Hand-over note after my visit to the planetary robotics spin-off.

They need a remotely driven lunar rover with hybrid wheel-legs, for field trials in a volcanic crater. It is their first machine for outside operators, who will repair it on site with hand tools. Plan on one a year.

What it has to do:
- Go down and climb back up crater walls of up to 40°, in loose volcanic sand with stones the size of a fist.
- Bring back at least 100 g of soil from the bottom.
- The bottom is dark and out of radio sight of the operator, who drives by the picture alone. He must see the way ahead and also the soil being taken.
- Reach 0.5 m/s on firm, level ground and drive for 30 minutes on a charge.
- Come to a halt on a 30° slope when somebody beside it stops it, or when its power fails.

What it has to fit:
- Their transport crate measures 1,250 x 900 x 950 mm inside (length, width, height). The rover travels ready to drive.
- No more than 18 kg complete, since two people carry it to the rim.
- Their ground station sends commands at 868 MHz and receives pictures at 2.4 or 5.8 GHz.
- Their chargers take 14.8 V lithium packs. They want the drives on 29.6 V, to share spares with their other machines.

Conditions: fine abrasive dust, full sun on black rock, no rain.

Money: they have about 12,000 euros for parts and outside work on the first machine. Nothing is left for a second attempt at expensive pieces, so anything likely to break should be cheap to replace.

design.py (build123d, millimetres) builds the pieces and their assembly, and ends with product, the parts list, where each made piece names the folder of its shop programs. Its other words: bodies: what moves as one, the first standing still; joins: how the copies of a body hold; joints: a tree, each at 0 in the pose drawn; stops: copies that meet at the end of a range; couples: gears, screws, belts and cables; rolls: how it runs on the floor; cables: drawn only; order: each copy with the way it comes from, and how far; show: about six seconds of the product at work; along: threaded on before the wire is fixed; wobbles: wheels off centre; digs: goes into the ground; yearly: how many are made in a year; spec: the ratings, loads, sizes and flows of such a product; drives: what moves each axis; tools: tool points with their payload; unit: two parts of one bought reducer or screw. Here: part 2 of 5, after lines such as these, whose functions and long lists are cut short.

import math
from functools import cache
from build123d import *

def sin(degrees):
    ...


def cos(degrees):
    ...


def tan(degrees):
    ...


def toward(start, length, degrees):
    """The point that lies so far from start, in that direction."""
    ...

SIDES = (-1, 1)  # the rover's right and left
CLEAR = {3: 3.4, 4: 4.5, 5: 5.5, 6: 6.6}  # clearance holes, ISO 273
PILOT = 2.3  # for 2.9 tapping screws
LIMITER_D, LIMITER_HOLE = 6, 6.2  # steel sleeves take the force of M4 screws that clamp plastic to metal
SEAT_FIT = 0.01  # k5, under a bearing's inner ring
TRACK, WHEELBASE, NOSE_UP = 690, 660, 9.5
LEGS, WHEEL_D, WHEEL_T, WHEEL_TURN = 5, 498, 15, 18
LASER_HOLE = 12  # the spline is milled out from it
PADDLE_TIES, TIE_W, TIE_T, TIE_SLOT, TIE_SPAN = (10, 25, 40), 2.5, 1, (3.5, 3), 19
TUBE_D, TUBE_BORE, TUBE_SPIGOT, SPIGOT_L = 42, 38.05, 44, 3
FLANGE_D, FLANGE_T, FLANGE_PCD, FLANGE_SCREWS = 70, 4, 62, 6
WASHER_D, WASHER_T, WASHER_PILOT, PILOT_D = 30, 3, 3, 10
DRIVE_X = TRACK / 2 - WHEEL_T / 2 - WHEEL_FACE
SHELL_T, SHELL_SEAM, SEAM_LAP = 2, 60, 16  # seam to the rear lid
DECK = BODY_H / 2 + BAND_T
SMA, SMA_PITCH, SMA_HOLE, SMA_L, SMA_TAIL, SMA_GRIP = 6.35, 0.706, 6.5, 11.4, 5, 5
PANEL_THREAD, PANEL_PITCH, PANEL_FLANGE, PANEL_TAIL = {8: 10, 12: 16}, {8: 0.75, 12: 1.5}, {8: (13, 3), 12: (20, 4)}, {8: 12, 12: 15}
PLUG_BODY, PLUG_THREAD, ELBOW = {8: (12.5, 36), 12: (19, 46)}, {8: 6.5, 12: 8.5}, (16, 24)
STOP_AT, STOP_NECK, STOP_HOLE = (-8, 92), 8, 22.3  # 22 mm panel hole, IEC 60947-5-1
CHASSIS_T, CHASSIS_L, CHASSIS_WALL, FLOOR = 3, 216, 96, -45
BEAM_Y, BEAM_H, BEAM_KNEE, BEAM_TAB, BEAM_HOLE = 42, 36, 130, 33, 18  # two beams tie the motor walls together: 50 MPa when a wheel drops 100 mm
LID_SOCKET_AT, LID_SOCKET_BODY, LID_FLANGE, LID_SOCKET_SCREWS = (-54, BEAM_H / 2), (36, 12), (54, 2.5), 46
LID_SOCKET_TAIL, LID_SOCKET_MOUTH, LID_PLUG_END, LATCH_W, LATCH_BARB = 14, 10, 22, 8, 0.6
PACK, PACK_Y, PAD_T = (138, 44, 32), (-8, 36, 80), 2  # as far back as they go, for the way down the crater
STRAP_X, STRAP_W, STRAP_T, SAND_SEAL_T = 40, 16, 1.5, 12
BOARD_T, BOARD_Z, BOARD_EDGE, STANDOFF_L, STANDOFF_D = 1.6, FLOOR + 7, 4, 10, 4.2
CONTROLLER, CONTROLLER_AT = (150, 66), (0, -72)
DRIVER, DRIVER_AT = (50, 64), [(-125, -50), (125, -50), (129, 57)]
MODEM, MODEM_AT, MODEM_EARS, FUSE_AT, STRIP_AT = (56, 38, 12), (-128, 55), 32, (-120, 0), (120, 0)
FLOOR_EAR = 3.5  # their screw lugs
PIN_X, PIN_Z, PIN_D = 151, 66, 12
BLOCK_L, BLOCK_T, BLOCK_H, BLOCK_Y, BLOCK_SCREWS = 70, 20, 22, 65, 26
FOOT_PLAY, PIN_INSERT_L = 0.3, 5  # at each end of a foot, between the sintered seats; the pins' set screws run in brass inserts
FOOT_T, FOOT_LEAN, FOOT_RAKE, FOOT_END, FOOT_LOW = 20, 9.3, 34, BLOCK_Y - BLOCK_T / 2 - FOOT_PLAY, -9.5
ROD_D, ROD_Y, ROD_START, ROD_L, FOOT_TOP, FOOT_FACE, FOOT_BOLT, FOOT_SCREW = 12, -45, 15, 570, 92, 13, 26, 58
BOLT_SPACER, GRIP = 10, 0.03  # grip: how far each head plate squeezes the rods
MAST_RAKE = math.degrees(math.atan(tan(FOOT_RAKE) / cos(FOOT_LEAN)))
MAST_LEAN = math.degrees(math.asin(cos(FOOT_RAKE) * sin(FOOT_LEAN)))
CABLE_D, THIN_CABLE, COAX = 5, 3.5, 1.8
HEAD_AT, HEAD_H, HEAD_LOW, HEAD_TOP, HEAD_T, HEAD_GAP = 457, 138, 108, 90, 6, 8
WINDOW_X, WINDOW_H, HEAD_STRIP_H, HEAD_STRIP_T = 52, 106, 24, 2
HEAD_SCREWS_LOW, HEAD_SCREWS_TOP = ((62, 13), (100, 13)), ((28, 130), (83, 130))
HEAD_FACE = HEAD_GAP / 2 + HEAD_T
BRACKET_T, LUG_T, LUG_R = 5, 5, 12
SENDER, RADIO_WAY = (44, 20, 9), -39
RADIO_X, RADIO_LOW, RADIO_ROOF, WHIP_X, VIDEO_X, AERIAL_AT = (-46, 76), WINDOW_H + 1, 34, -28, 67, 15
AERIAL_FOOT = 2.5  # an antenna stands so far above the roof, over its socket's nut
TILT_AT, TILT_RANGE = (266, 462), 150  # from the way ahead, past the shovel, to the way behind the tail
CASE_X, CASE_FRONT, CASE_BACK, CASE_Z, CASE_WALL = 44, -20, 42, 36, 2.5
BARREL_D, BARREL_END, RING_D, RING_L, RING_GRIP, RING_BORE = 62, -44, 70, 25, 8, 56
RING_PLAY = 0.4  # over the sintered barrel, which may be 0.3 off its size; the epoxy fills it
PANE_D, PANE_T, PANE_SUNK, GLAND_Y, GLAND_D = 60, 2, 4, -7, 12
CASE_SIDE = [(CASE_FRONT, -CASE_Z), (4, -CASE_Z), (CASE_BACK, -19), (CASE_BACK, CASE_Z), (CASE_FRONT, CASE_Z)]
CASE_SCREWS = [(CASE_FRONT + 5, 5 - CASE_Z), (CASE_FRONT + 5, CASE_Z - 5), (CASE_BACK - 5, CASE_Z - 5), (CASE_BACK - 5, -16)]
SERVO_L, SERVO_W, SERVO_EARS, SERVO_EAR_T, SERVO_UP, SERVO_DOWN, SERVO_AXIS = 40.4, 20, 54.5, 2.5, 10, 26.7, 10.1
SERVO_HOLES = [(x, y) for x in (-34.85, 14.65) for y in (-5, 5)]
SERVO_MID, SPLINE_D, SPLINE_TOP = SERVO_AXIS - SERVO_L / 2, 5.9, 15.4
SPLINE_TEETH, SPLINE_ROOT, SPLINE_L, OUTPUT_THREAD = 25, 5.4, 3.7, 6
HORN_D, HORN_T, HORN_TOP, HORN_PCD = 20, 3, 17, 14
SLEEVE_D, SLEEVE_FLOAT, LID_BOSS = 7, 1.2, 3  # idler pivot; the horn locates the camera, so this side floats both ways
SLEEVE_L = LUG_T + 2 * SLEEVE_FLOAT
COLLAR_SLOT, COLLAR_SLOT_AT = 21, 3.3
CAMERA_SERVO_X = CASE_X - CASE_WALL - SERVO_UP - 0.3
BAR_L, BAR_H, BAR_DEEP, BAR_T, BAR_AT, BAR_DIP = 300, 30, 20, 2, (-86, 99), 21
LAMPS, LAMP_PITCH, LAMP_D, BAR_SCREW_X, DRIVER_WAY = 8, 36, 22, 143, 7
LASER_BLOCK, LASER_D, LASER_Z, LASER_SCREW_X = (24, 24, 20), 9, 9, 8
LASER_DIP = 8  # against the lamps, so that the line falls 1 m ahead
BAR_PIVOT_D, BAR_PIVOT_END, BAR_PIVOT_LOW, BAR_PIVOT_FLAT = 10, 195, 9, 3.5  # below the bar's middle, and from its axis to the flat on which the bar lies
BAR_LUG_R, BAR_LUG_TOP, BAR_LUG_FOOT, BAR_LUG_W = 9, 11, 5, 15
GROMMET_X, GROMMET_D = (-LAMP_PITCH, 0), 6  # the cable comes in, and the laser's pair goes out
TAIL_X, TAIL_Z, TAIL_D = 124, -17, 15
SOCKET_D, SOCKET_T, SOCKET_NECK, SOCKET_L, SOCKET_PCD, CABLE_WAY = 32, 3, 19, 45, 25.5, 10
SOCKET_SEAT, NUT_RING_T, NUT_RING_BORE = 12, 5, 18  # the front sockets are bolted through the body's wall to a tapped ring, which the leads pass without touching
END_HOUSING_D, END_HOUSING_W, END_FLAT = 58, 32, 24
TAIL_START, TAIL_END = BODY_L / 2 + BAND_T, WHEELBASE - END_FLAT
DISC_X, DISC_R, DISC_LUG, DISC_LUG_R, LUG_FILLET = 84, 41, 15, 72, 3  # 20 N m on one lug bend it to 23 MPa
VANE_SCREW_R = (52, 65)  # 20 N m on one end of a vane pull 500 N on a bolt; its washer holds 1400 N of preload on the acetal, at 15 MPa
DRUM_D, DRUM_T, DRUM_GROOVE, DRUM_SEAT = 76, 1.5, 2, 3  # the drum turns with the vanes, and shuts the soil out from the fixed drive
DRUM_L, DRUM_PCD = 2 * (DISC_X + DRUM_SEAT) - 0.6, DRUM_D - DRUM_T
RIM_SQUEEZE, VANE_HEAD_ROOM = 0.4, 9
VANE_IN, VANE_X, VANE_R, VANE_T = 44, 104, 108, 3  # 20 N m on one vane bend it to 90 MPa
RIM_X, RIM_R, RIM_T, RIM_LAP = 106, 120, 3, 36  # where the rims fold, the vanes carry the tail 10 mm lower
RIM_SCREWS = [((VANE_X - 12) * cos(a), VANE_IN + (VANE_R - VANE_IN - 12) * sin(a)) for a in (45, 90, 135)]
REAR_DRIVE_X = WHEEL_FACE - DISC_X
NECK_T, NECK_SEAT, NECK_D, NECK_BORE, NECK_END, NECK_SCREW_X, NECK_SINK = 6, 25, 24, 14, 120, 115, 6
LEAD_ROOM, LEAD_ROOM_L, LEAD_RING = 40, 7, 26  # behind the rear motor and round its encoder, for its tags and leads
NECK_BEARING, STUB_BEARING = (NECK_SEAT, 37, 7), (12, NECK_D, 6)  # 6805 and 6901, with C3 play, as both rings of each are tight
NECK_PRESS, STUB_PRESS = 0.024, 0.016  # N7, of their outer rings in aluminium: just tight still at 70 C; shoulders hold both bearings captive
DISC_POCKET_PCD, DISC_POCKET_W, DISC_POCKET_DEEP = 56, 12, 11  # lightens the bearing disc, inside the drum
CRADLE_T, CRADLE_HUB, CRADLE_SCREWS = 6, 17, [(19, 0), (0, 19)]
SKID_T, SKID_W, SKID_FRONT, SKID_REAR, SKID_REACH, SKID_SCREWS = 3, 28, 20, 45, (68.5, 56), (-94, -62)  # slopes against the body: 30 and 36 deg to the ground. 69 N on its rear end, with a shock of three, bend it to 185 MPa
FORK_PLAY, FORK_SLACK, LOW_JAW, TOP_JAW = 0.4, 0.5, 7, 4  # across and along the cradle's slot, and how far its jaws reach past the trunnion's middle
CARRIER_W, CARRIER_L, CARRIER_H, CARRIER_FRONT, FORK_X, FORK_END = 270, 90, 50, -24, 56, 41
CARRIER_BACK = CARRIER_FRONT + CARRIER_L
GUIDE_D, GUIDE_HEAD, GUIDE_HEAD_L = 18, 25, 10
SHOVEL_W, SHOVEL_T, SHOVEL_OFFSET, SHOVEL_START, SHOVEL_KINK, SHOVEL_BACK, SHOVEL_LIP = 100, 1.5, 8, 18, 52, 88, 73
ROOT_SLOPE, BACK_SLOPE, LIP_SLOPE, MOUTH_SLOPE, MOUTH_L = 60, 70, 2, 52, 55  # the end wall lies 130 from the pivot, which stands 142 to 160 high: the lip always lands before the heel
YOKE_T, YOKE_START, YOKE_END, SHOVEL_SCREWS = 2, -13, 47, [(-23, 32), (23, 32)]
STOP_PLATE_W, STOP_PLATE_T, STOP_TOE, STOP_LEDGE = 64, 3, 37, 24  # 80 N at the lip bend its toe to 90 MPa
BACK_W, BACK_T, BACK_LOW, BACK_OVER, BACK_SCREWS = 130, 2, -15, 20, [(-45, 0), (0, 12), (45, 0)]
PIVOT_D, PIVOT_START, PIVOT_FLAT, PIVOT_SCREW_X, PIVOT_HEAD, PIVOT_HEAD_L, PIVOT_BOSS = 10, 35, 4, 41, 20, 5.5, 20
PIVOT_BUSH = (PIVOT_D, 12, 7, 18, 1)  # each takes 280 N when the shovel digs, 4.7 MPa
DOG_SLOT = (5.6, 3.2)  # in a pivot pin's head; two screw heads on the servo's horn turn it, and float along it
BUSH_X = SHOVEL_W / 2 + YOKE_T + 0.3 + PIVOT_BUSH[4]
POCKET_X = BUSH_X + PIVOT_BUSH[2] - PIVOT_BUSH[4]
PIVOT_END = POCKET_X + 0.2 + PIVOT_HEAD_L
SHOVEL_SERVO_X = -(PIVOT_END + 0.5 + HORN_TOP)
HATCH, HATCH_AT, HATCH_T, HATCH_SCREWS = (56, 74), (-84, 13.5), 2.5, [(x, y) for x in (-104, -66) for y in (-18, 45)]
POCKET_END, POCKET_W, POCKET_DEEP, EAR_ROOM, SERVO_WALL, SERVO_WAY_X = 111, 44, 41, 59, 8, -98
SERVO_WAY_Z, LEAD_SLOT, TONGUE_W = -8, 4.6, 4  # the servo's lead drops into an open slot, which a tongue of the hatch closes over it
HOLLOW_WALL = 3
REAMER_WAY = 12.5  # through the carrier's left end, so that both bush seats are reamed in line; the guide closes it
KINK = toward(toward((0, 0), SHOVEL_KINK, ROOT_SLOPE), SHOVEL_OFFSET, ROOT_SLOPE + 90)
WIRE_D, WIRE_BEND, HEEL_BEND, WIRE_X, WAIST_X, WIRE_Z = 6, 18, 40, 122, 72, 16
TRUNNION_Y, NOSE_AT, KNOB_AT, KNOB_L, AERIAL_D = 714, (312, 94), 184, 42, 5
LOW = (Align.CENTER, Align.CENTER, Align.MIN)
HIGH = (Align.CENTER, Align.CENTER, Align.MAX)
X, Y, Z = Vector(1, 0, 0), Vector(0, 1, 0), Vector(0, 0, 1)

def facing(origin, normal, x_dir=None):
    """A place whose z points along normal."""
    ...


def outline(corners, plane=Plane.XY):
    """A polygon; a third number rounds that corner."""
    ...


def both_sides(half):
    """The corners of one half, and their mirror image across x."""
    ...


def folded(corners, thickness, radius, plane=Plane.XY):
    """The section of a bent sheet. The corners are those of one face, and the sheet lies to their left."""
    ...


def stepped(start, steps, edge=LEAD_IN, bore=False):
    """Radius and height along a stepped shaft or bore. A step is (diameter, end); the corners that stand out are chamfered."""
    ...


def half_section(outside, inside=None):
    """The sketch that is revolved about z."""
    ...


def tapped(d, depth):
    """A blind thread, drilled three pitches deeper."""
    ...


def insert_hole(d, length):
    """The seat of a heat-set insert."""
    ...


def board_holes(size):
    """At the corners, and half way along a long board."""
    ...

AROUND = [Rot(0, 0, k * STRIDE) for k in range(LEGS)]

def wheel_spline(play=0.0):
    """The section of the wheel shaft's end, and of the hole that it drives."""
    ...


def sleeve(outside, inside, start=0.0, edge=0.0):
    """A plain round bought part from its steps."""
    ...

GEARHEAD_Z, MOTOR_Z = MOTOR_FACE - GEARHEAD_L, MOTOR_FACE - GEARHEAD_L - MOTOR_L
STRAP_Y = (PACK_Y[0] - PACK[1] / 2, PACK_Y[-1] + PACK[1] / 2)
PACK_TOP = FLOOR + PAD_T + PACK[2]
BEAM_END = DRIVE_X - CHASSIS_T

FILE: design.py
@cache
def make_cross_beam():
    """The rear one; turned about z, the front one. Each tab lies under three of a drive's flange nuts"""
    tip, bend = FLANGE_PCD / 2 * cos(360 / FLANGE_SCREWS) - 6, BEAM_END - 2 * CHASSIS_T
    half = [(BEAM_KNEE, BEAM_H), (bend, BEAM_TAB), (DRIVE_X, BEAM_TAB), (DRIVE_X, -BEAM_TAB), (bend - 3, -BEAM_TAB, 3), (BEAM_KNEE, 0, 20)]
    with BuildPart() as beam:
        extrude(folded([(BEAM_END, tip), (BEAM_END, BEAM_Y), (-BEAM_END, BEAM_Y), (-BEAM_END, tip)], CHASSIS_T, CHASSIS_T), amount=BEAM_H, both=True)
        extrude(outline([*half, *[(-c[0], *c[1:]) for c in reversed(half)]], Plane.XZ), amount=BEAM_Y, both=True, mode=Mode.INTERSECT)
        with Locations(facing((0, 0, 0), X, Y)):
            Hole(TUBE_SPIGOT / 2)
            with PolarLocations(FLANGE_PCD / 2, FLANGE_SCREWS):
                Hole(CLEAR[3] / 2)
        with Locations(*[facing((k * BEAM_H, 0, BEAM_H / 2), Y) for k in range(-4, 5) if abs(k * BEAM_H - LID_SOCKET_AT[0]) > BEAM_H]):
            Hole(BEAM_HOLE / 2)
        with BuildSketch(Plane.XZ.offset(-BEAM_Y)), Locations(LID_SOCKET_AT):  # for the lid's socket
            RectangleRounded(LID_SOCKET_BODY[0] + 0.6, LID_SOCKET_BODY[1] + 0.6, 1.5)
            with GridLocations(LID_SOCKET_SCREWS, 0, 2, 1):
                Circle(CLEAR[3] / 2)
        extrude(amount=CHASSIS_T, mode=Mode.SUBTRACT)
    return beam.part


@cache
def make_pack_pad():
    with BuildPart() as pad:
        with BuildSketch():
            RectangleRounded(PACK[0], STRAP_Y[1] - STRAP_Y[0], 3)
        extrude(amount=PAD_T)
    return pad.part


@cache
def make_battery():
    with BuildPart() as pack:
        Box(*PACK, align=LOW)
        fillet(pack.edges().filter_by(Axis.X), 3)
    return pack.part


@cache
def make_pack_plug(length, width, height):
    with BuildPart() as plug:
        Box(length, width, height, align=LOW)
        chamfer(plug.edges().filter_by(Axis.X).group_by(Axis.Y)[0], height / 4)
    return plug.part


def lid_contacts(play=0.0):
    """The section in which the lid's plug enters its socket, with one corner cut as a key."""
    x, y = LID_SOCKET_BODY[0] / 2 - 1.2 - play, LID_SOCKET_BODY[1] / 2 - 1.2 - play
    return outline([(-x, -y), (x - 2, -y), (x, 2 - y), (x, y), (-x, y)], Plane.XY.offset(LID_SOCKET_MOUTH))


@cache
def make_lid_socket():
    """Its flange stands on z = 0, and y is up."""
    top, mouth = LID_SOCKET_BODY[1] / 2, LID_SOCKET_MOUTH
    with BuildPart() as socket:
        with BuildSketch(Plane.XY.offset(-LID_SOCKET_TAIL)):
            RectangleRounded(*LID_SOCKET_BODY, 1.5)
        extrude(amount=LID_SOCKET_TAIL + mouth)
        with BuildSketch():
            RectangleRounded(LID_FLANGE[0], LID_SOCKET_BODY[1], 3)
            with GridLocations(LID_SOCKET_SCREWS, 0, 2, 1):
                Circle(CLEAR[3] / 2, mode=Mode.SUBTRACT)
        extrude(amount=LID_FLANGE[1])
        extrude(lid_contacts(), amount=-mouth, mode=Mode.SUBTRACT)
        extrude(outline([(top, mouth - 3), (top + LATCH_BARB + 0.1, mouth - 3), (top, mouth)], Plane.YZ), amount=LATCH_W / 2, both=True)
    return socket.part


@cache
def make_lid_plug():
    """Pressing the latch's tail lifts its hook off the socket's barb."""
    top, mouth = LID_SOCKET_BODY[1] / 2, LID_SOCKET_MOUTH
    latch = [(top, mouth + 7), (top, mouth + 5), (top + 1, mouth + 5), (top + 1, mouth - 3.1), (top + 0.1, mouth - 3.1), (top + 0.1, mouth - 4.5), (top + 1, mouth - 6), (top + 2.2, mouth - 6),
             (top + 2.2, mouth + 7), (top + 4, LID_PLUG_END), (top + 2.8, LID_PLUG_END), (top + 1, mouth + 7)]
    with BuildPart() as plug:
        with BuildSketch(Plane.XY.offset(mouth)):
            RectangleRounded(*LID_SOCKET_BODY, 1.5)
        extrude(amount=LID_PLUG_END - mouth)
        extrude(lid_contacts(0.1), amount=1 - mouth)
        extrude(outline(latch, Plane.YZ), amount=LATCH_W / 2, both=True)
    return plug.part


@cache
def make_strap():
    low = FLOOR - CHASSIS_T
    inside = [(STRAP_Y[0], low), (STRAP_Y[1], low), (STRAP_Y[1], PACK_TOP, 3), (STRAP_Y[0], PACK_TOP, 3)]
    with BuildPart() as strap:
        with BuildSketch(Plane.YZ):
            add(outline(inside))
            offset(amount=STRAP_T)
            add(outline(inside), mode=Mode.SUBTRACT)
        extrude(amount=STRAP_W / 2, both=True)
    return strap.part


def bare_board(size):
    with BuildPart() as board:
        with BuildSketch():
            Rectangle(*size)
            with Locations(*board_holes(size)):
                Circle(3.2 / 2, mode=Mode.SUBTRACT)
        extrude(amount=BOARD_T)
    return board.part


@cache
def make_controller_board():
    return bare_board(CONTROLLER)


@cache
def make_driver_board():
    return bare_board(DRIVER)


@cache
def make_module(length, width, height):
    """A radio module in its screening can."""
    with BuildPart() as module:
        Box(length, width, height, align=LOW)
        chamfer(module.edges().group_by(Axis.Z)[-1], 1)
    return module.part


@cache
def make_modem():
    with BuildPart() as modem:
        add(make_module(*MODEM))
        Box(2 * MODEM_EARS + 8, 12, FLOOR_EAR, align=LOW)
        with GridLocations(2 * MODEM_EARS, 0, 2, 1):
            Hole(CLEAR[3] / 2)
    return modem.part


@cache
def make_fuse_holder():
    with BuildPart() as holder:
        Box(16, 16, FLOOR_EAR, align=LOW)
        with Locations((-18, 0, 0)):
            Box(26, 16, 22, align=LOW)
        Hole(CLEAR[3] / 2)
    return holder.part


@cache
def make_terminal_strip():
    with BuildPart() as strip:
        Box(44, 20, FLOOR_EAR, align=LOW)
        with GridLocations(26, 0, 2, 1):
            Box(18, 20, 16, align=LOW)
        with Locations((0, 0, 16)), GridLocations(26, 0, 2, 1), GridLocations(9, 10, 2, 2):
            Hole(2.5, 3)
        Hole(CLEAR[3] / 2)
    return strip.part


@cache
def make_stop_body():
    with BuildPart() as body:
        add(sleeve([(22, 0), (30, 5), (26, STOP_NECK)], [(0, 0), (16.2, STOP_NECK)], -14))
        with Locations((0, 0, -14)):
            Box(15, 15, 26, align=HIGH)
    return body.part


@cache
def make_stop_collar():
    return sleeve([(29, 11)], [(16.2, 11)], STOP_NECK, 0.5)


@cache
def make_stop_head():
    with BuildPart() as head:
        revolve(outline([(0, 1), (8, 1), (8, 13), (17, 13, 1), (17, 22), (16, 25), (16, 38), (17, 40), (17, 46, 3), (0, 47)], Plane.XZ), Axis.Z)
    return head.part


@cache
def make_stop_nut():
    return sleeve([(29, -SHELL_T)], [(22, -SHELL_T)], -SHELL_T - 6, 0.5)


@cache
def make_switch():
    with BuildPart() as switch:
        revolve(outline([(0, -3), (3, -3), (3, 5), (1.35, 5), (1.65, 14.7, 1.2), (0, 14.7)], Plane.XZ), Axis.Z)
        with Locations((0, 0, -SHELL_T)):
            Box(13, 8, 11, align=HIGH)
    return switch.part


@cache
def make_panel_socket(size):
    across, thick = PANEL_FLANGE[size]
    with BuildPart() as socket:
        add(sleeve([(PANEL_THREAD[size], 0)], None, -PANEL_TAIL[size], 0.3))
        with BuildSketch():
            RegularPolygon(across / 2, 6, major_radius=False)
        extrude(amount=thick)
        with Locations((0, 0, thick)):
            Hole(size / 2, PLUG_THREAD[size] + 1.5)
    return socket.part


@cache
def make_round_plug(size):
    """Its coupling ring stands on z = 0."""
    across, length = PLUG_BODY[size]
    return sleeve([(size, 0), (across - 1, 9), (across - 3, 11), (across, length - 8), (0.6 * across, length)], None, -PLUG_THREAD[size], 0.5)


@cache
def make_elbow_plug():
    """Its cable leaves along x."""
    across, (height, reach) = PLUG_BODY[8][0], ELBOW
    with BuildPart() as plug:
        add(sleeve([(8, 0), (across - 1, 7), (across - 2, height)], None, -PLUG_THREAD[8], 0.5))
        with Locations(facing((0, 0, height), X)):
            add(sleeve([(across - 1, reach - 8), (0.6 * across, reach)], None, -across / 2, 1))
    return plug.part


@cache
def make_socket_cap():
    return sleeve([(12, 0), (PLUG_BODY[12][0] - 3, 7)], None, -PLUG_THREAD[12], 0.5)


@cache
def make_coax_socket():
    """An SMA bulkhead jack, whose hexagon bears on the inside of the wall at z = 0."""
    with BuildPart() as socket:
        add(sleeve([(4, -1), (SMA, SMA_L)], [(0, SMA_L - 2), (4.6, SMA_L)], -SMA_TAIL))
        with BuildSketch():
            RegularPolygon(NUTS[SMA][0] / 2, 6, major_radius=False, rotation=30)
        extrude(amount=-NUTS[SMA][1])
    return socket.part


@cache
def make_coax_plug():
    """Its coupling nut stands on z = 0, and draws the body's face onto the socket's end."""
    with BuildPart() as plug:
        add(make_nut(SMA))
        extrude(plug.faces().sort_by(Axis.Z)[-1], amount=5)
        add(sleeve([(7.5, 9), (4, 20)], None, SMA_GRIP))
    return plug.part


@cache
def make_gland():
    """M12 x 1.5, with a ribbed bend guard."""
    with BuildPart() as gland:
        ribs = [step for k in range(4) for step in ((9, 21 + 3 * k), (12 - k / 2, 23 + 3 * k))]
        add(sleeve([(GLAND_D, 5.5), (15.5, 17), (13, 20), *ribs], [(CABLE_D + 0.4, ribs[-1][1])], -8))
        with BuildSketch():
            RegularPolygon(7.5, 6, major_radius=False)
            Circle(GLAND_D / 2 - 1, mode=Mode.SUBTRACT)
        extrude(amount=3.5)
    return gland.part


# ---------------------------------------------------------------- Mast
def along_rod(length, aside=0.0):
    """A point of a mast foot, so far up its rod and so far behind it."""
    return toward(toward((ROD_Y, 0), length, 90 - FOOT_RAKE), aside, -FOOT_RAKE)


ROD_IN_FOOT = facing((ROD_Y, 0, 0), (sin(FOOT_RAKE), cos(FOOT_RAKE), 0), Z)
FOOT_CLAMP = facing((*along_rod(FOOT_SCREW, -FOOT_FACE), 0), (-cos(FOOT_RAKE), sin(FOOT_RAKE), 0), Z)
PIN_OUTSIDE = stepped(-BLOCK_Y - BLOCK_T / 2, [(PIN_D, BLOCK_Y + BLOCK_T / 2)], 0.8)  # bright bar, h9


@cache
def make_mast_block():
    """y is up, from the pin."""
    low, top = DECK - PIN_Z, DECK - PIN_Z + BLOCK_H
    with BuildPart() as block:
        extrude(outline([(-BLOCK_L / 2, low), (BLOCK_L / 2, low), (BLOCK_L / 2, top, 3), (-BLOCK_L / 2, top, 3)]), amount=BLOCK_T / 2, both=True)
        Hole(PIN_D / 2)
        with Locations(*[facing((side * BLOCK_SCREWS, top, 0), Y) for side in SIDES]):
            Hole(CLEAR[4] / 2)
        with Locations(facing((0, top, 0), Y)):
            insert_hole(3, PIN_INSERT_L)
    return block.part


@cache
def make_mast_pin():
    with BuildPart() as pin:
        revolve(half_section(PIN_OUTSIDE), Axis.Z)
    return pin.part


@cache
def make_mast_foot():
    """x runs along the pin, y up."""
    shoulder = (-FOOT_END, (-FOOT_END - ROD_Y + FOOT_FACE / cos(FOOT_RAKE)) / tan(FOOT_RAKE))
    with BuildPart() as foot:
        extrude(outline([(-FOOT_END, FOOT_LOW), (-14, FOOT_LOW), (-14, 8, 3), (3, 38, 2), (28, 8, 3), (28, FOOT_LOW), (FOOT_END, FOOT_LOW), (FOOT_END, 12, 3),
                         (*along_rod(FOOT_TOP, 23), 2), (*along_rod(FOOT_TOP, -FOOT_FACE), 2), shoulder]), amount=FOOT_T / 2, both=True)
        with Locations(facing((0, 0, 0), X)):
            Hole(PIN_D / 2)
        with Locations(ROD_IN_FOOT * Pos(0, 0, FOOT_TOP)):
            Hole((ROD_D + 0.1) / 2, FOOT_TOP - ROD_START)
        with Locations(along_rod(FOOT_BOLT)):
            Hole(CLEAR[5] / 2)
        with Locations(FOOT_CLAMP):
            Hole(4 / 2, FOOT_FACE)
    return foot.part


@cache
def make_mast_rod():
    with BuildPart() as rod:
        add(sleeve([(ROD_D, ROD_START + ROD_L)], [(ROD_D - 2, ROD_START + ROD_L)], ROD_START))
        with Locations(facing((0, 0, FOOT_BOLT), X)):
            Hole(CLEAR[5] / 2)
    return rod.part


def rod_tie(rod):
    """A cable tie round a rod and the cable that lies beside it along x."""
    gap = (rod + CABLE_D) / 2
    with BuildPart() as tie:
        with BuildSketch():
            for grow, mode in ((TIE_T, Mode.ADD), (0, Mode.SUBTRACT)):
                big, small = rod / 2 + grow, CABLE_D / 2 + grow
                touch = math.degrees(math.acos((big - small) / gap))
                with BuildSketch(mode=mode):
                    Circle(big)
                    with Locations((gap, 0)):
                        Circle(small)
                    add(outline(both_sides([toward((0, 0), big, touch), toward((gap, 0), small, touch)])))
            with Locations((0, rod / 2 + 2.3)):
                Rectangle(5, 3.6)
        extrude(amount=2.4, both=True)
    return tie.part


@cache
def make_mast_tie():
    return rod_tie(ROD_D)


def head_x(height):
    return HEAD_LOW - (HEAD_LOW - HEAD_TOP) * height / HEAD_H


GROOVE_X = PIN_X - HEAD_AT * tan(MAST_LEAN)
HEAD_HOLES = [(side * x, y) for x, y in HEAD_SCREWS_LOW + HEAD_SCREWS_TOP for side in SIDES]


@cache
def make_head_plate():
    """The rods' axes lie in z = 0."""
    half = [(WINDOW_X, WINDOW_H, 2), (WINDOW_X, 0), (HEAD_LOW, 0), (HEAD_TOP, HEAD_H)]
    with BuildPart() as plate:
        extrude(outline([*half, *[(-c[0], *c[1:]) for c in reversed(half)]], Plane.XY.offset(HEAD_GAP / 2)), amount=HEAD_T)
        with Locations(*[facing((side * GROOVE_X, 0, -GRIP), (-side * sin(MAST_LEAN), cos(MAST_LEAN), 0), Z) for side in SIDES]):
            Hole(ROD_D / 2)
        with Locations(*HEAD_HOLES):
            Hole(CLEAR[4] / 2)
    return plate.part


@cache
def make_head_strip():
    low = HEAD_H - HEAD_STRIP_H
    with BuildPart() as strip:
        extrude(outline([(-head_x(low), low), (head_x(low), low), (HEAD_TOP, HEAD_H), (-HEAD_TOP, HEAD_H)]), amount=HEAD_STRIP_T)
        with Locations(*[hole for hole in HEAD_HOLES if hole[1] > low]):
            Hole(CLEAR[4] / 2)
    return strip.part


HEAD = Pos(0, ROD_Y, PIN_Z) * Rot(90 - MAST_RAKE, 0, 0) * Pos(0, HEAD_AT, 0)
TILT_IN_HEAD = (HEAD.inverse() * Pos(0, *TILT_AT)).position
LUG_X = {1: CAMERA_SERVO_X + HORN_TOP, -1: CASE_X + LID_BOSS + SLEEVE_FLOAT}


def camera_bracket(side):
    """Behind a leg of the head"""
    _, up, back = TILT_IN_HEAD
    with BuildPart() as bracket:
        with BuildSketch(Plane.XY.offset(-HEAD_FACE)):
            add(outline([(LUG_X[side], 3), (HEAD_LOW - 1, 3, 3), (head_x(23) - 1, 23, 3), (LUG_X[side] + 14, up + LUG_R, 3), (LUG_X[side], up + LUG_R)]))
        extrude(amount=-BRACKET_T)
        extrude(outline([(22, -HEAD_FACE), (up + LUG_R, -HEAD_FACE), (up + LUG_R, back - LUG_R, LUG_R - 1), (up - LUG_R, back - LUG_R, LUG_R - 1), (22, -HEAD_FACE - BRACKET_T)],
                        Plane.YZ.offset(LUG_X[side])), amount=LUG_T)
        with Locations(*HEAD_SCREWS_LOW):
            Hole(CLEAR[4] / 2)
        with Locations(facing((LUG_X[side] + LUG_T, up, back), X, Y)):
            Hole((SLEEVE_D + 0.25) / 2, LUG_T)
            if side > 0:
                with PolarLocations(HORN_PCD / 2, 2):
                    Hole(CLEAR[3] / 2, LUG_T)
        if side < 0:
            mirror(about=Plane.YZ, mode=Mode.REPLACE)
    return bracket.part


@cache
def make_horn_bracket():
    return camera_bracket(1)


@cache
def make_idler_bracket():
    return camera_bracket(-1)


ROOF_SLOPE = MAST_RAKE + NOSE_UP - 90
AERIALS = [facing((x, *toward((HEAD_H, -HEAD_FACE), AERIAL_AT, ROOF_SLOPE)), (0, *toward((0, 0), 1, ROOF_SLOPE + 90)), X) for x in (WHIP_X, VIDEO_X)]
RADIO_DEEP = RADIO_ROOF + (HEAD_H - RADIO_LOW) * cos(ROOF_SLOPE)
RADIO_FLOOR = facing((0, *toward((RADIO_LOW, -HEAD_FACE), RADIO_DEEP - 17, ROOF_SLOPE)), (0, *toward((0, 0), 1, ROOF_SLOPE + 90)), X)
AERIAL_THREAD = [(0, SMA_L - CASE_WALL), (SMA / 2, SMA_L - CASE_WALL), (SMA / 2, AERIAL_FOOT)]  # an SMA plug, which seats on the end of its socket


@cache
def make_radio_case():
    """Open toward the head, whose rear plate closes it; its roof is level."""
    low, high = (RADIO_LOW, -HEAD_FACE), (HEAD_H, -HEAD_FACE)
    section = [low, high, (*toward(high, RADIO_ROOF, ROOF_SLOPE), 3), (*toward(low, RADIO_DEEP, ROOF_SLOPE), 3)]
    with BuildPart() as case:
        extrude(outline(section, Plane.YZ.offset(RADIO_X[0])), amount=RADIO_X[1] - RADIO_X[0], dir=X)
        offset(amount=-CASE_WALL, openings=case.faces().sort_by(Axis.Z)[-1], kind=Kind.INTERSECTION)
        with Locations(*[(side * HEAD_SCREWS_TOP[0][0], HEAD_SCREWS_TOP[0][1], -HEAD_FACE) for side in SIDES]):
            with Locations((0, 2, 0)):
                Box(11, 12, 11, align=HIGH)
            Cylinder(5.5, 11, align=HIGH)
        with Locations(*AERIALS):
            Hole(SMA_HOLE / 2, CASE_WALL)
        with Locations(*[(side * HEAD_SCREWS_TOP[0][0], HEAD_SCREWS_TOP[0][1], -HEAD_FACE) for side in SIDES]):
            insert_hole(4, 8)
        with Locations(RADIO_FLOOR * Pos(RADIO_WAY, 0, CASE_WALL)):
            Hole((THIN_CABLE + COAX + 0.7) / 2, CASE_WALL)
    return case.part


@cache
def make_whip_antenna():
    with BuildPart() as antenna:
        revolve(outline([*AERIAL_THREAD, (6.5, AERIAL_FOOT), (6.5, 18), (2.3, 62), (2.1, 88), (0, 88)], Plane.XZ), Axis.Z)
    return antenna.part


@cache
def make_whip_tip():
    return sleeve([(6, 100)], None, 88, 1)


@cache
def make_video_antenna():
    with BuildPart() as antenna:
        revolve(outline([*AERIAL_THREAD, (6, AERIAL_FOOT), (6, 10), (16, 14), (16, 28, 8), (0, 28)], Plane.XZ), Axis.Z)
    return antenna.part


# ---------------------------------------------------------------- Camera
CAMERA_SERVO = facing((CAMERA_SERVO_X, 0, 0), X, -Y)
LENS = facing((0, BARREL_END, 0), -Y, X)
RING_FRONT = RING_L - RING_GRIP
RING_OUTSIDE = stepped(-RING_GRIP, [(RING_D, RING_FRONT)], 1)
RING_INSIDE = stepped(-RING_GRIP, [(BARREL_D + RING_PLAY, BOARD_T), (RING_BORE, RING_FRONT - PANE_SUNK), (PANE_D + 0.4, RING_FRONT)], bore=True)
SLEEVE_OUTSIDE = stepped(-SLEEVE_L, [(SLEEVE_D - 0.05, 0), (11, 1.5)], 0.3)
SLEEVE_INSIDE = [(4.2 / 2, -SLEEVE_L), (4.2 / 2, 1.5)]


def case_outline(x, inset=0.0):
    with BuildSketch(Plane.YZ.offset(x)) as sketch:
        add(outline([(*corner, 4) for corner in CASE_SIDE]))
        if inset:
            offset(amount=-inset)
    return sketch.sketch

@cache
def make_camera_case():
    rim = CASE_WALL - CASE_X
    with BuildPart() as case:
        extrude(case_outline(rim), amount=CASE_X - rim)
        with Locations(LENS):
            Cylinder(BARREL_D / 2, CASE_FRONT - BARREL_END, align=HIGH)
        extrude(case_outline(rim, CASE_WALL), amount=2 * (CASE_X - CASE_WALL), mode=Mode.SUBTRACT)
        with Locations(LENS):
            Hole(BARREL_D / 2 - 3, CASE_FRONT - BARREL_END - 1)
            Hole(10, CASE_FRONT - BARREL_END + CASE_WALL)
        with Locations(*[facing((rim, y, z), -X) for y, z in CASE_SCREWS]):  # bosses for the lid
            Cylinder(3.6, 12, align=HIGH)
            Hole(PILOT / 2, 10)
        with Locations(CAMERA_SERVO * Pos(0, 0, SERVO_EAR_T)):  # pillars for the servo
            for x in {x for x, _ in SERVO_HOLES}:
                with Locations((x, 0)):
                    Box(7, SERVO_W, SERVO_UP - SERVO_EAR_T + 1, align=LOW)
            with Locations(*[Pos(x, y) * Rot(180, 0, 0) for x, y in SERVO_HOLES]):
                Hole(PILOT / 2, 8.5)
        with BuildSketch(Plane.YZ.offset(CASE_X)):
            with Locations((COLLAR_SLOT_AT, 0)):
                SlotOverall(COLLAR_SLOT, 14)
        extrude(amount=-CASE_WALL, mode=Mode.SUBTRACT)
        with Locations((0, GLAND_Y, CASE_Z)):
            Hole(GLAND_D / 2 + 0.15, CASE_WALL)
    return case.part


@cache
def make_camera_lid():
    with BuildPart() as lid:
        extrude(case_outline(-CASE_X), amount=CASE_WALL)
        with Locations(facing((-CASE_X - LID_BOSS, 0, 0), -X)):
            Cylinder(6, 11, align=HIGH)
            insert_hole(4, 8)
        with Locations(*[facing((-CASE_X, y, z), -X) for y, z in CASE_SCREWS]):
            Hole(CLEAR[3] / 2)
    return lid.part


@cache
def make_camera_ring():
    with BuildPart() as ring:
        revolve(half_section(RING_OUTSIDE, RING_INSIDE), Axis.Z)
    return ring.part


@cache
def make_camera_pane():
    with BuildPart() as pane:
        Cylinder(PANE_D / 2, PANE_T, align=LOW)
    return pane.part


@cache
def make_camera_module():
    with BuildPart() as module:
        Cylinder(BARREL_D / 2 - 0.2, BOARD_T, align=LOW)
        with Locations((0, 0, -14)):
            Cylinder(12, 26, align=LOW)
            Box(38, 38, BOARD_T, align=HIGH)
        with Locations((0, 0, 12)):
            CounterSinkHole(4, 9, 5, 120)
    return module.part


@cache
def make_infrared_ring():
    with BuildPart() as ring:
        add(sleeve([(41, BOARD_T + 0.8)], [(37, BOARD_T + 0.8)], BOARD_T))
        with Locations((0, 0, BOARD_T)):
            for radius, count in ((16.5, 12), (22.5, 16)):
                with PolarLocations(radius, count, 5):
                    Cylinder(2.6, 8, align=LOW)
        fillet(ring.edges().group_by(Axis.Z)[-1], 2)
    return ring.part


@cache
def make_pivot_sleeve():
    with BuildPart() as pivot:
        revolve(half_section(SLEEVE_OUTSIDE, SLEEVE_INSIDE), Axis.Z)
    return pivot.part


@cache
def make_servo_case():
    with BuildPart() as case:
        with Locations((SERVO_MID, 0, SERVO_UP)):
            Box(SERVO_L, SERVO_W, SERVO_UP + SERVO_DOWN, align=HIGH)
        fillet(case.edges().filter_by(Axis.Z), 1)
        with BuildSketch():
            with Locations((SERVO_MID, 0)):
                RectangleRounded(SERVO_EARS, SERVO_W, 1.6)
            with Locations(*SERVO_HOLES):  # 4.4, with the eyelets that come with it
                Circle(3.4 / 2, mode=Mode.SUBTRACT)
        extrude(amount=SERVO_EAR_T)
        with BuildSketch(Plane.XY.offset(SERVO_UP)):
            Circle(6.5)
            with Locations((-8, 0)):
                Circle(5)
        extrude(amount=1.6)
        with Locations((0, 0, SERVO_UP + 1.6)):
            Hole(SPLINE_D / 2 + 0.03, 8)
    return case.part


def servo_spline():
    """The section of a servo's output, at its end."""
    return outline([toward((0, 0), (SPLINE_D, SPLINE_ROOT)[k % 2] / 2, k * 180 / SPLINE_TEETH) for k in range(2 * SPLINE_TEETH)], Plane.XY.offset(SPLINE_TOP))


@cache
def make_servo_output():
    with BuildPart() as output:
        add(sleeve([(SPLINE_D, SPLINE_TOP - SPLINE_L)], None, SERVO_UP - 6.35))
        extrude(servo_spline(), amount=-SPLINE_L)
        with Locations((0, 0, SPLINE_TOP)):
            Hole(3 / 2, OUTPUT_THREAD)
    return output.part


@cache
def make_servo_horn():
    """It slides onto the spline by hand, and its centre screw draws it against the output's end."""
    with BuildPart() as horn:
        add(sleeve([(9, HORN_TOP - HORN_T), (HORN_D, HORN_TOP)], [(CLEAR[3], HORN_TOP)], SERVO_UP + 2.1))
        extrude(servo_spline(), amount=-SPLINE_L, mode=Mode.SUBTRACT)
        with Locations((0, 0, HORN_TOP)), PolarLocations(HORN_PCD / 2, 2):
            Hole(3 / 2, HORN_T)
    return horn.part


# ---------------------------------------------------------------- Light bar: z points along the beam, y up
BAR = Pos(0, *BAR_AT) * Rot(90 + BAR_DIP, 0, 0)
LASER_SEAT = facing((0, BAR_H / 2, BAR_DEEP / 2 - 1), Y, X)
LASER_SCREWS = [LASER_SEAT * Pos(side * LASER_SCREW_X, 0) for side in SIDES]
LASER_AIM = facing((0, 0, LASER_Z), (0, -cos(LASER_DIP), -sin(LASER_DIP)), X)
LASER_CLAMP = LASER_AIM * facing((0, 0, 0), Y)
BLOCK_TOP = DECK + BLOCK_H
BAR_AXIS = (BAR * Pos(0, -BAR_PIVOT_LOW, -BAR_PIVOT_FLAT)).position
BAR_PIVOT_START = 2 * BAR_SCREW_X - BAR_L / 2
BAR_PIVOT_OUTSIDE = stepped(BAR_PIVOT_START, [(BAR_PIVOT_D - 0.05, BAR_PIVOT_END)], 1)
LUG_SEAT = facing((-BLOCK_Y - BAR_AXIS.Y, BLOCK_TOP + BAR_LUG_FOOT - BAR_AXIS.Z, 0), Y)
LUG_CLAMP = facing((0, BAR_LUG_TOP, 0), Y)


@cache
def make_light_bar():
    with BuildPart() as bar:
        Box(BAR_L, BAR_H, BAR_DEEP, align=LOW)
        with Locations((0, 0, BAR_T)):
            Box(BAR_L, BAR_H - 2 * BAR_T, BAR_DEEP, align=LOW, mode=Mode.SUBTRACT)
        with Locations(*[(side * BAR_SCREW_X, -BAR_PIVOT_LOW) for side in SIDES]):
            Hole(CLEAR[3] / 2)
        with Locations(*[(x, 0) for x in GROMMET_X]):
            Hole(GROMMET_D / 2)
        with Locations(*LASER_SCREWS):
            Hole(CLEAR[3] / 2, BAR_T)
            with Locations((0, 0, BAR_T - BAR_H)):  # for the driver
                Hole(DRIVER_WAY / 2, BAR_T)
    return bar.part


@cache
def make_grommet():
    return sleeve([(9, 0), (GROMMET_D, BAR_T), (9, BAR_T + 1.4)], [(4, BAR_T + 1.4)], -1.4, 0.4)


@cache
def make_bar_pivot():
    """z runs outward along the bar, and the flat faces x."""
    with BuildPart() as pivot:
        revolve(half_section(BAR_PIVOT_OUTSIDE), Axis.Z)
        with Locations((BAR_PIVOT_FLAT, 0, BAR_L / 2 + 0.5)):
            Box(BAR_PIVOT_D, BAR_PIVOT_D, BAR_L / 2, align=(Align.MIN, Align.CENTER, Align.MAX), mode=Mode.SUBTRACT)
        with Locations(facing((0, 0, BAR_SCREW_X), X)):
            Hole(3 / 2)
    return pivot.part


@cache
def make_bar_lug():
    """Stands on a front mast block: x toward the tail and y up, from the pivot. The screw in its top sets the lamps' dip."""
    (seat, high, _), r = LUG_SEAT.position, BAR_LUG_R
    heel, low = seat + BLOCK_T / 2, high - BAR_LUG_FOOT
    with BuildPart() as lug:
        extrude(outline([(0, low), (heel, low), (heel, high), (r, high, 1), (r, BAR_LUG_TOP, 4), (-r, BAR_LUG_TOP, 4), (-r, low + r, 6)]), amount=BAR_LUG_W / 2, both=True)
        Hole(BAR_PIVOT_D / 2)
        with Locations(LUG_SEAT):
            Hole(CLEAR[4] / 2, BAR_LUG_FOOT)
        with Locations(LUG_CLAMP):
            Hole(3 / 2, BAR_LUG_TOP)
    return lug.part


@cache
def make_lamp():
    with BuildPart() as lamp:
        revolve(outline([(0, 0), (10, 0), (10, 1.6), (5, 1.6), (LAMP_D / 2, 13), (LAMP_D / 2, 15), (4, 15), (3, 10), (0, 10)], Plane.XZ), Axis.Z)
    return lamp.part


@cache
def make_laser_block():
    with BuildPart() as block:
        Box(*LASER_BLOCK, align=LOW)
        fillet(block.edges().filter_by(Axis.Z), 1)
        with Locations(LASER_AIM):
            Hole((LASER_D + 0.2) / 2)
        with GridLocations(2 * LASER_SCREW_X, 0, 2, 1):
            Cylinder(PILOT / 2, LASER_Z, align=LOW, mode=Mode.SUBTRACT)
        with Locations(LASER_CLAMP):
            Cylinder(3 / 2, LASER_BLOCK[2], align=LOW, mode=Mode.SUBTRACT)
    return block.part


@cache
def make_laser():
    return sleeve([(LASER_D, 12)], [(0, 10), (5, 12)], -12, 0.3)


# ---------------------------------------------------------------- Tail and rear wheel
SOCKET_OUTSIDE = stepped(0, [(SOCKET_D, SOCKET_T), (SOCKET_NECK, SOCKET_L)])
SOCKET_INSIDE = stepped(0, [(CABLE_WAY, SOCKET_T), (TAIL_D + 0.1, SOCKET_L)], bore=True)
NUT_RING_OUTSIDE = stepped(-NUT_RING_T, [(SOCKET_D + 1, 0)])
NUT_RING_INSIDE = stepped(-NUT_RING_T, [(NUT_RING_BORE, 0)], bore=True)[:-2] + [(NUT_RING_BORE / 2, 0)]
DISC_OUT = DISC_X + WHEEL_T
END_IN, END_OUT = TAIL_X - END_HOUSING_W / 2, TAIL_X + END_HOUSING_W / 2
MOTOR_BACK = REAR_DRIVE_X - MOTOR_Z
NECK_OUTSIDE = stepped(REAR_DRIVE_X, [(FLANGE_D, REAR_DRIVE_X + NECK_T), (LEAD_ROOM + 6, DISC_X - 1), (LEAD_RING + 6, DISC_X + 6), (NECK_SEAT + 3.5, DISC_OUT - NECK_BEARING[2]),
                                      (NECK_SEAT + SEAT_FIT, DISC_OUT - 0.2), (NECK_D - 0.03, NECK_END)], 0.3)
NECK_INSIDE = (stepped(REAR_DRIVE_X, [(TUBE_SPIGOT, MOTOR_BACK + 0.3), (LEAD_ROOM, MOTOR_BACK + LEAD_ROOM_L), (LEAD_RING, DISC_X + 2)], 0.3, bore=True)[:-2]
               + [(LEAD_RING / 2, DISC_X + 2), (NECK_BORE / 2, DISC_X + 10), (NECK_BORE / 2, NECK_END - 0.3), (NECK_BORE / 2 + 0.3, NECK_END)])
STUB_END = END_IN - DISC_OUT + STUB_BEARING[2]
STUB_OUTSIDE = stepped(-WASHER_PILOT, [(PILOT_D - 0.05, 0), (WASHER_D, WASHER_T), (15, STUB_END - STUB_BEARING[2]), (STUB_BEARING[0] + SEAT_FIT, STUB_END)], 0.3)
STUB_INSIDE = [(CLEAR[6] / 2, -WASHER_PILOT), (CLEAR[6] / 2, STUB_END)]
END_OUTSIDE = {1: stepped(DISC_OUT, [(NECK_SEAT + 3.5, END_IN), (END_HOUSING_D, END_OUT)]), -1: stepped(END_IN, [(END_HOUSING_D, END_OUT)])}
# Both housings are open at their ends, and the cradles cover them: the left for threading the leads round the corner, the right for the press's anvil and the stub's screw
END_BORE = {1: [(NECK_D, END_OUT)], -1: [(STUB_BEARING[1] - STUB_PRESS, END_IN + STUB_BEARING[2]), (NECK_D - 3, END_OUT)]}
END_INSIDE = {side: stepped(END_OUTSIDE[side][0][1], END_BORE[side], bore=True) for side in SIDES}
VANE_SCREWS = [(side * (DISC_X + WHEEL_T / 2), r) for side in SIDES for r in VANE_SCREW_R]
NECK_SCREWS = [facing((0, 0, NECK_SCREW_X), way, Z.cross(way)) for way in (X, -Y)]  # they take the rear motor's torque
LUG_FACE, DISC_BORE = RIM_T / 2 + VANE_T, NECK_BEARING[1] - 3
LUG_HOLES = [turn * facing((r, -LUG_FACE, 0), Y) for turn in AROUND for r in VANE_SCREW_R]


@cache
def make_rod_socket():
    with BuildPart() as socket:
        revolve(half_section(SOCKET_OUTSIDE, SOCKET_INSIDE), Axis.Z)
        with Locations((0, 0, SOCKET_T)), PolarLocations(SOCKET_PCD / 2, 4, 45):
            Hole(CLEAR[3] / 2, SOCKET_T)
    return socket.part


@cache
def make_nut_ring():
    with BuildPart() as ring:
        revolve(half_section(NUT_RING_OUTSIDE, NUT_RING_INSIDE), Axis.Z)
        with PolarLocations(SOCKET_PCD / 2, 4, 45):
            Hole(3 / 2)
    return ring.part


@cache
def make_tail_rod():
    length = TAIL_END - TAIL_START - SOCKET_T
    return sleeve([(TAIL_D, length)], [(TAIL_D - 2, length)], SOCKET_T)


def axle_housing(side):
    """z runs outward along the rear axle, x toward the tail, y up on the left and down on the right."""
    with BuildPart() as housing:
        revolve(half_section(END_OUTSIDE[side], END_INSIDE[side]), Axis.Z)
        with Locations(facing((-END_FLAT, 0, TAIL_X), -X, Z)):
            Box(END_HOUSING_W + 1, END_HOUSING_D, 10, align=LOW, mode=Mode.SUBTRACT)
            Hole(CABLE_WAY / 2, END_FLAT)
            with PolarLocations(SOCKET_PCD / 2, 4, 45):
                tapped(3, 8)
        with Locations(*[(x, side * y, END_OUT) for x, y in CRADLE_SCREWS]):
            tapped(4, 11)
        with Locations(*[facing((END_HOUSING_D / 2 * cos(a), side * END_HOUSING_D / 2 * sin(a), TAIL_X), (cos(a), side * sin(a), 0)) for a in SKID_SCREWS]):
            tapped(4, 8)
        if side > 0:
            with Locations(*[screw * Pos(0, 0, END_HOUSING_D / 2) for screw in NECK_SCREWS]):
                CounterBoreHole(CLEAR[5] / 2, 4.5, NECK_SINK, END_HOUSING_D / 2)
    return housing.part


@cache
def make_motor_housing():
    return axle_housing(1)


@cache
def make_bearing_housing():
    return axle_housing(-1)


@cache
def make_rear_neck():
    """Holds the rear drive still and carries the paddle wheel's left bearing"""
    with BuildPart() as neck:
        revolve(half_section(NECK_OUTSIDE, NECK_INSIDE), Axis.Z)
        with Locations((0, 0, REAR_DRIVE_X + NECK_T)), PolarLocations(FLANGE_PCD / 2, FLANGE_SCREWS):
            Hole(3 / 2, NECK_T)
        with Locations(*[screw * Pos(0, 0, NECK_D / 2) for screw in NECK_SCREWS]):
            Hole(5 / 2, NECK_D / 2)
    return neck.part


@cache
def make_rear_stub():
    with BuildPart() as stub:
        revolve(half_section(STUB_OUTSIDE, STUB_INSIDE), Axis.Z)
    return stub.part


def vane_disc(bore=LASER_HOLE):
    """A hub with five lugs; a vane is bolted through each"""
    with BuildPart() as disc:
        with BuildSketch() as plate:
            Circle(DISC_R)
            with PolarLocations(0, LEGS):
                add(outline([(DISC_R / 2, -LUG_FACE), (DISC_R / 2, -LUG_FACE - DISC_LUG), (DISC_LUG_R, -LUG_FACE - DISC_LUG, 1), (DISC_LUG_R, -LUG_FACE, 1)]))
            fillet([v for v in plate.vertices() if math.hypot(v.X, v.Y) < DISC_R + 1 and abs(v.Y) > 1], LUG_FILLET)
            Circle(bore / 2, mode=Mode.SUBTRACT)
        extrude(amount=WHEEL_T / 2, both=True)
        with Locations(*LUG_HOLES):
            Hole(CLEAR[4] / 2, DISC_LUG)
    return disc.part


def drum_groove(z):
    with BuildSketch(Plane.XY.offset(z)) as groove:
        Circle((DRUM_PCD + DRUM_GROOVE) / 2)
        Circle((DRUM_PCD - DRUM_GROOVE) / 2, mode=Mode.SUBTRACT)
    return groove.sketch


@cache
def make_drive_disc():
    with BuildPart() as disc:
        add(vane_disc())
        extrude(wheel_spline(), amount=WHEEL_T, both=True, mode=Mode.SUBTRACT)
        extrude(drum_groove(WHEEL_T / 2), amount=-DRUM_SEAT, mode=Mode.SUBTRACT)
    return disc.part


@cache
def make_bearing_disc():
    with BuildPart() as disc:
        add(vane_disc(DISC_BORE))
        with Locations((0, 0, WHEEL_T / 2)):
            Hole((NECK_BEARING[1] - NECK_PRESS) / 2, NECK_BEARING[2])
        extrude(drum_groove(-WHEEL_T / 2), amount=DRUM_SEAT, mode=Mode.SUBTRACT)
        with BuildSketch(Plane.XY.offset(-WHEEL_T / 2)):
            Circle((DISC_POCKET_PCD + DISC_POCKET_W) / 2)
            Circle((DISC_POCKET_PCD - DISC_POCKET_W) / 2, mode=Mode.SUBTRACT)
        extrude(amount=DISC_POCKET_DEEP, mode=Mode.SUBTRACT)
    return disc.part


@cache
def make_drum():
    """Lies captive in the grooves of both discs, and gives off the rear motor's heat"""
    with BuildPart() as drum:
        with BuildSketch():
            Circle(DRUM_D / 2)
            Circle(DRUM_D / 2 - DRUM_T, mode=Mode.SUBTRACT)
        extrude(amount=DRUM_L / 2, both=True)
    return drum.part


def half_oval(half_width, reach):
    """x along the axle, y outward."""
    bulge = reach - VANE_IN
    with BuildSketch() as sketch:
        with Locations((0, VANE_IN)):
            Ellipse(half_width, bulge)
            Rectangle(3 * half_width, 2 * bulge, align=(Align.CENTER, Align.MIN), mode=Mode.INTERSECT)
    return sketch.sketch


@cache
def make_vane():
    with BuildPart() as vane:
        with BuildSketch():
            add(half_oval(VANE_X, VANE_R))
            with Locations((0, DRUM_D / 2 + 0.5)):  # between the discs it reaches down to the drum
                Rectangle(2 * DISC_X - 2, VANE_IN - DRUM_D / 2, align=(Align.CENTER, Align.MIN))
        extrude(amount=VANE_T)
        with Locations(*VANE_SCREWS):
            Hole(CLEAR[4] / 2)
        with Locations(*RIM_SCREWS):
            Hole(CLEAR[3] / 2)
    return vane.part


@cache
def make_vane_rim():
    with BuildPart() as rim:
        with BuildSketch():
            add(half_oval(RIM_X, RIM_R))
            add(half_oval(VANE_X - RIM_LAP - 4, VANE_R - RIM_LAP), mode=Mode.SUBTRACT)
            with Locations(*VANE_SCREWS):  # these heads bear on the vane itself
                Circle(VANE_HEAD_ROOM / 2, mode=Mode.SUBTRACT)
            with Locations(*RIM_SCREWS):
                Circle(CLEAR[3] / 2, mode=Mode.SUBTRACT)
        extrude(amount=RIM_T)
    return rim.part


@cache
def make_cradle():
    """x toward the tail, y up, from the rear axle. Its fork opens to the rear: the repeater tips about its trunnions, and these slide out as the rover drives on."""
    x, y, r = TRUNNION_Y - WHEELBASE, WIRE_Z - TAIL_Z, (WIRE_D + FORK_PLAY) / 2
    low = y - WIRE_D / 2
    with BuildPart() as cradle:
        with BuildSketch():
            Circle(CRADLE_HUB)
            add(outline([(-7, 10), (10, -10), (27, -7, 6), (x - 4, low - 12, 20), (x + LOW_JAW, low - 2, 1), (x + LOW_JAW, low), (x + TOP_JAW, low), (x + TOP_JAW, low + 2 * r + 4, 1),
                         (x - 11, low + 2 * r + 4, 4), (x - 20, 17, 8), (18, 15, 5), (7, 26, 4), (-7, 26, 4)]))
            with Locations((x - FORK_SLACK - r, low + r)):
                SlotOverall(4 * LOW_JAW, 2 * r, align=(Align.MIN, Align.CENTER), mode=Mode.SUBTRACT)
            with Locations(*CRADLE_SCREWS):
                Circle(LIMITER_HOLE / 2, mode=Mode.SUBTRACT)
        extrude(amount=CRADLE_T / 2, both=True)
    return cradle.part


SKID_HOLES = [facing((*toward((0, 0), END_HOUSING_D / 2 + SKID_T, a), 0), (cos(a), sin(a), 0), Z) for a in SKID_SCREWS]


@cache
def make_skid():
    """x toward the tail, y up, from the rear axle. Bent round the axle housing, it lifts the tail over stones; its front end can lean on the rod socket."""
    r = END_HOUSING_D / 2
    corner = toward((0, 0), r / cos((SKID_FRONT + SKID_REAR) / 2), (SKID_REAR - SKID_FRONT) / 2 - 90)
    with BuildPart() as skid:
        extrude(folded([toward(corner, SKID_REACH[1], SKID_REAR), corner, toward(corner, SKID_REACH[0], 180 - SKID_FRONT)], SKID_T, r), amount=SKID_W / 2, both=True)
        with Locations(*[hole * Pos(0, 0, 0.5) for hole in SKID_HOLES]):  # the cones start clear of the curved face
            CounterSinkHole(CLEAR[4] / 2, 4.52 + 0.5, SKID_T + 1.5, 90)
    return skid.part


# ---------------------------------------------------------------- Sampler, with the shovel shut
WEB = Rot(ROOT_SLOPE, 0, 0)  # y runs up the shovel's root, z out of its back
SHOVEL_SERVO = facing((SHOVEL_SERVO_X, 0, 0), X, -Y)
GUIDE_OUTSIDE = stepped(CARRIER_FRONT, [(GUIDE_D - 0.1, CARRIER_BACK), (GUIDE_HEAD, CARRIER_BACK + GUIDE_HEAD_L)], 0.3)
GUIDE_INSIDE = stepped(CARRIER_FRONT, [(TAIL_D + 0.1, CARRIER_BACK + GUIDE_HEAD_L)], 0.3, bore=True)
STOP_FACE = SHOVEL_OFFSET + YOKE_T
PIVOT_OUTSIDE = stepped(PIVOT_START, [(PIVOT_D - 0.02, PIVOT_END - PIVOT_HEAD_L), (PIVOT_HEAD, PIVOT_END)])
PIVOT_FLAT_END = 2 * PIVOT_SCREW_X - PIVOT_START


@cache
def make_carrier():
    top, wall = CARRIER_H / 2, HOLLOW_WALL
    with BuildPart() as carrier:
        with BuildSketch(Plane.XZ.offset(-CARRIER_FRONT)):
            SlotOverall(CARRIER_W, CARRIER_H)
        extrude(amount=-CARRIER_L)
        fillet(carrier.edges().filter_by(Plane.XZ), 1.5)
        with Locations((0, FORK_END, 0)):
            Box(2 * FORK_X, CARRIER_L, CARRIER_H, align=(Align.CENTER, Align.MAX, Align.CENTER), mode=Mode.SUBTRACT)
        with Locations((0, STOP_LEDGE, top)):  # the ledge that the stop plate's toe meets from below when the shovel digs
            Box(STOP_PLATE_W, FORK_END - STOP_LEDGE, top + YOKE_START, align=(Align.CENTER, Align.MIN, Align.MAX))
        with Locations((-(POCKET_X + POCKET_END) / 2, -SERVO_MID, top)):  # the servo's pocket
            Box(POCKET_END - POCKET_X, POCKET_W, POCKET_DEEP, align=HIGH, mode=Mode.SUBTRACT)
        with Locations((SHOVEL_SERVO_X - 1, -SERVO_MID, top)):
            Box(2 * SERVO_WALL - 1, EAR_ROOM, POCKET_DEEP, align=HIGH, mode=Mode.SUBTRACT)
        with Locations(*[(x, y, top) for x, y in HATCH_SCREWS]):
            Hole(PILOT / 2, 9)
        with BuildSketch(Plane.XZ.offset(-CARRIER_FRONT)):
            SlotCenterPoint((SERVO_WAY_X, top), (SERVO_WAY_X, SERVO_WAY_Z), LEAD_SLOT)
        extrude(amount=CARRIER_FRONT, mode=Mode.SUBTRACT)
        # Hollows, open below
        for left, right, front, deep in ((POCKET_X, POCKET_END, CARRIER_FRONT + wall, CARRIER_H - wall), (wall - FORK_X, FORK_X - wall, FORK_END + 6, CARRIER_H - 4),
                                         (-POCKET_END, -POCKET_X, FORK_END + 2, CARRIER_H - 12)):
            with Locations((left, front, -top)):
                Box(right - left, CARRIER_BACK - wall - front, deep, align=Align.MIN, mode=Mode.SUBTRACT)
        with Locations(*[facing((x, CARRIER_BACK, 0), Y, X) for x, _ in BACK_SCREWS]):  # ribs that take the back plate's inserts
            Box(11, CARRIER_H, CARRIER_BACK - FORK_END, align=HIGH)
        with Locations(*[facing((side * TAIL_X, 0, 0), Y) for side in SIDES]):
            Hole(GUIDE_D / 2)
        with Locations(*[facing((side * BUSH_X, 0, 0), -side * X) for side in SIDES]):
            Cylinder(PIVOT_BOSS / 2, FORK_X - BUSH_X, align=HIGH)
            Hole(PIVOT_BUSH[1] / 2, POCKET_X - BUSH_X)
        with Locations(facing((CARRIER_W / 2, 0, 0), X)):
            Hole(REAMER_WAY / 2, CARRIER_W / 2 - POCKET_END)
        with Locations(*[facing((x, CARRIER_BACK, z), Y) for x, z in BACK_SCREWS]):
            insert_hole(4, 8)
    return carrier.part


@cache
def make_servo_hatch():
    """Lid of the servo's pocket. The servo slides up into its fork from below, with the lead on."""
    top = CARRIER_H / 2
    with BuildPart() as hatch:
        with BuildSketch(Plane.XY.offset(top)):
            with Locations(HATCH_AT):
                RectangleRounded(*HATCH, 3)
            with Locations(*HATCH_SCREWS):
                Circle(CLEAR[3] / 2, mode=Mode.SUBTRACT)
        extrude(amount=HATCH_T)
        with Locations((SHOVEL_SERVO_X - SERVO_WALL / 2, -SERVO_MID, top)):
            Box(SERVO_WALL, EAR_ROOM - 0.6, POCKET_DEEP - 1, align=HIGH)
        with Locations((SHOVEL_SERVO_X - SERVO_WALL / 2, -SERVO_MID, SERVO_W / 2 + 0.3)):
            Box(SERVO_WALL, SERVO_L + 0.6, POCKET_DEEP, align=HIGH, mode=Mode.SUBTRACT)
        with Locations(SHOVEL_SERVO), Locations(*SERVO_HOLES):
            Hole(PILOT / 2, SERVO_WALL)
        with BuildSketch(Plane.XZ.offset(HATCH[1] / 2 - HATCH_AT[1])):  # the tongue, whose hollow end holds the lead down
            with Locations((SERVO_WAY_X, SERVO_WAY_Z)):
                with Locations((0, 1)):
                    Rectangle(TONGUE_W, top - SERVO_WAY_Z - 1, align=(Align.CENTER, Align.MIN))
                Circle(THIN_CABLE / 2, mode=Mode.SUBTRACT)
        extrude(amount=HATCH_AT[1] - HATCH[1] / 2 + SERVO_MID + POCKET_W / 2)
    return hatch.part


@cache
def make_pivot_pin():
    """z runs outward along the shovel's pivot, and the flat faces x."""
    with BuildPart() as pin:
        revolve(half_section(PIVOT_OUTSIDE), Axis.Z)
        with Locations((PIVOT_FLAT, 0, PIVOT_FLAT_END)):
            Box(PIVOT_D, PIVOT_D, PIVOT_FLAT_END - PIVOT_START, align=(Align.MIN, Align.CENTER, Align.MAX), mode=Mode.SUBTRACT)
        with Locations(facing((0, 0, PIVOT_SCREW_X), X)):
            Hole(4 / 2)
        with Locations(Pos(0, 0, PIVOT_END) * Rot(0, 0, ROOT_SLOPE)):  # upright on the right when the shovel is shut, so that the servo drops in
            Box(PIVOT_HEAD, *DOG_SLOT, align=HIGH, mode=Mode.SUBTRACT)
    return pin.part


@cache
def make_guide():
    with BuildPart() as guide:
        revolve(half_section(GUIDE_OUTSIDE, GUIDE_INSIDE), Axis.Z)
        with Locations(facing((GUIDE_HEAD / 2, 0, CARRIER_BACK + GUIDE_HEAD_L / 2), X)):
            Hole(3 / 2, GUIDE_HEAD / 2)
    return guide.part


SHOVEL_BACK_AT = Pos(0, *KINK) * Rot(BACK_SLOPE, 0, 0)  # y runs up the back, z out of it
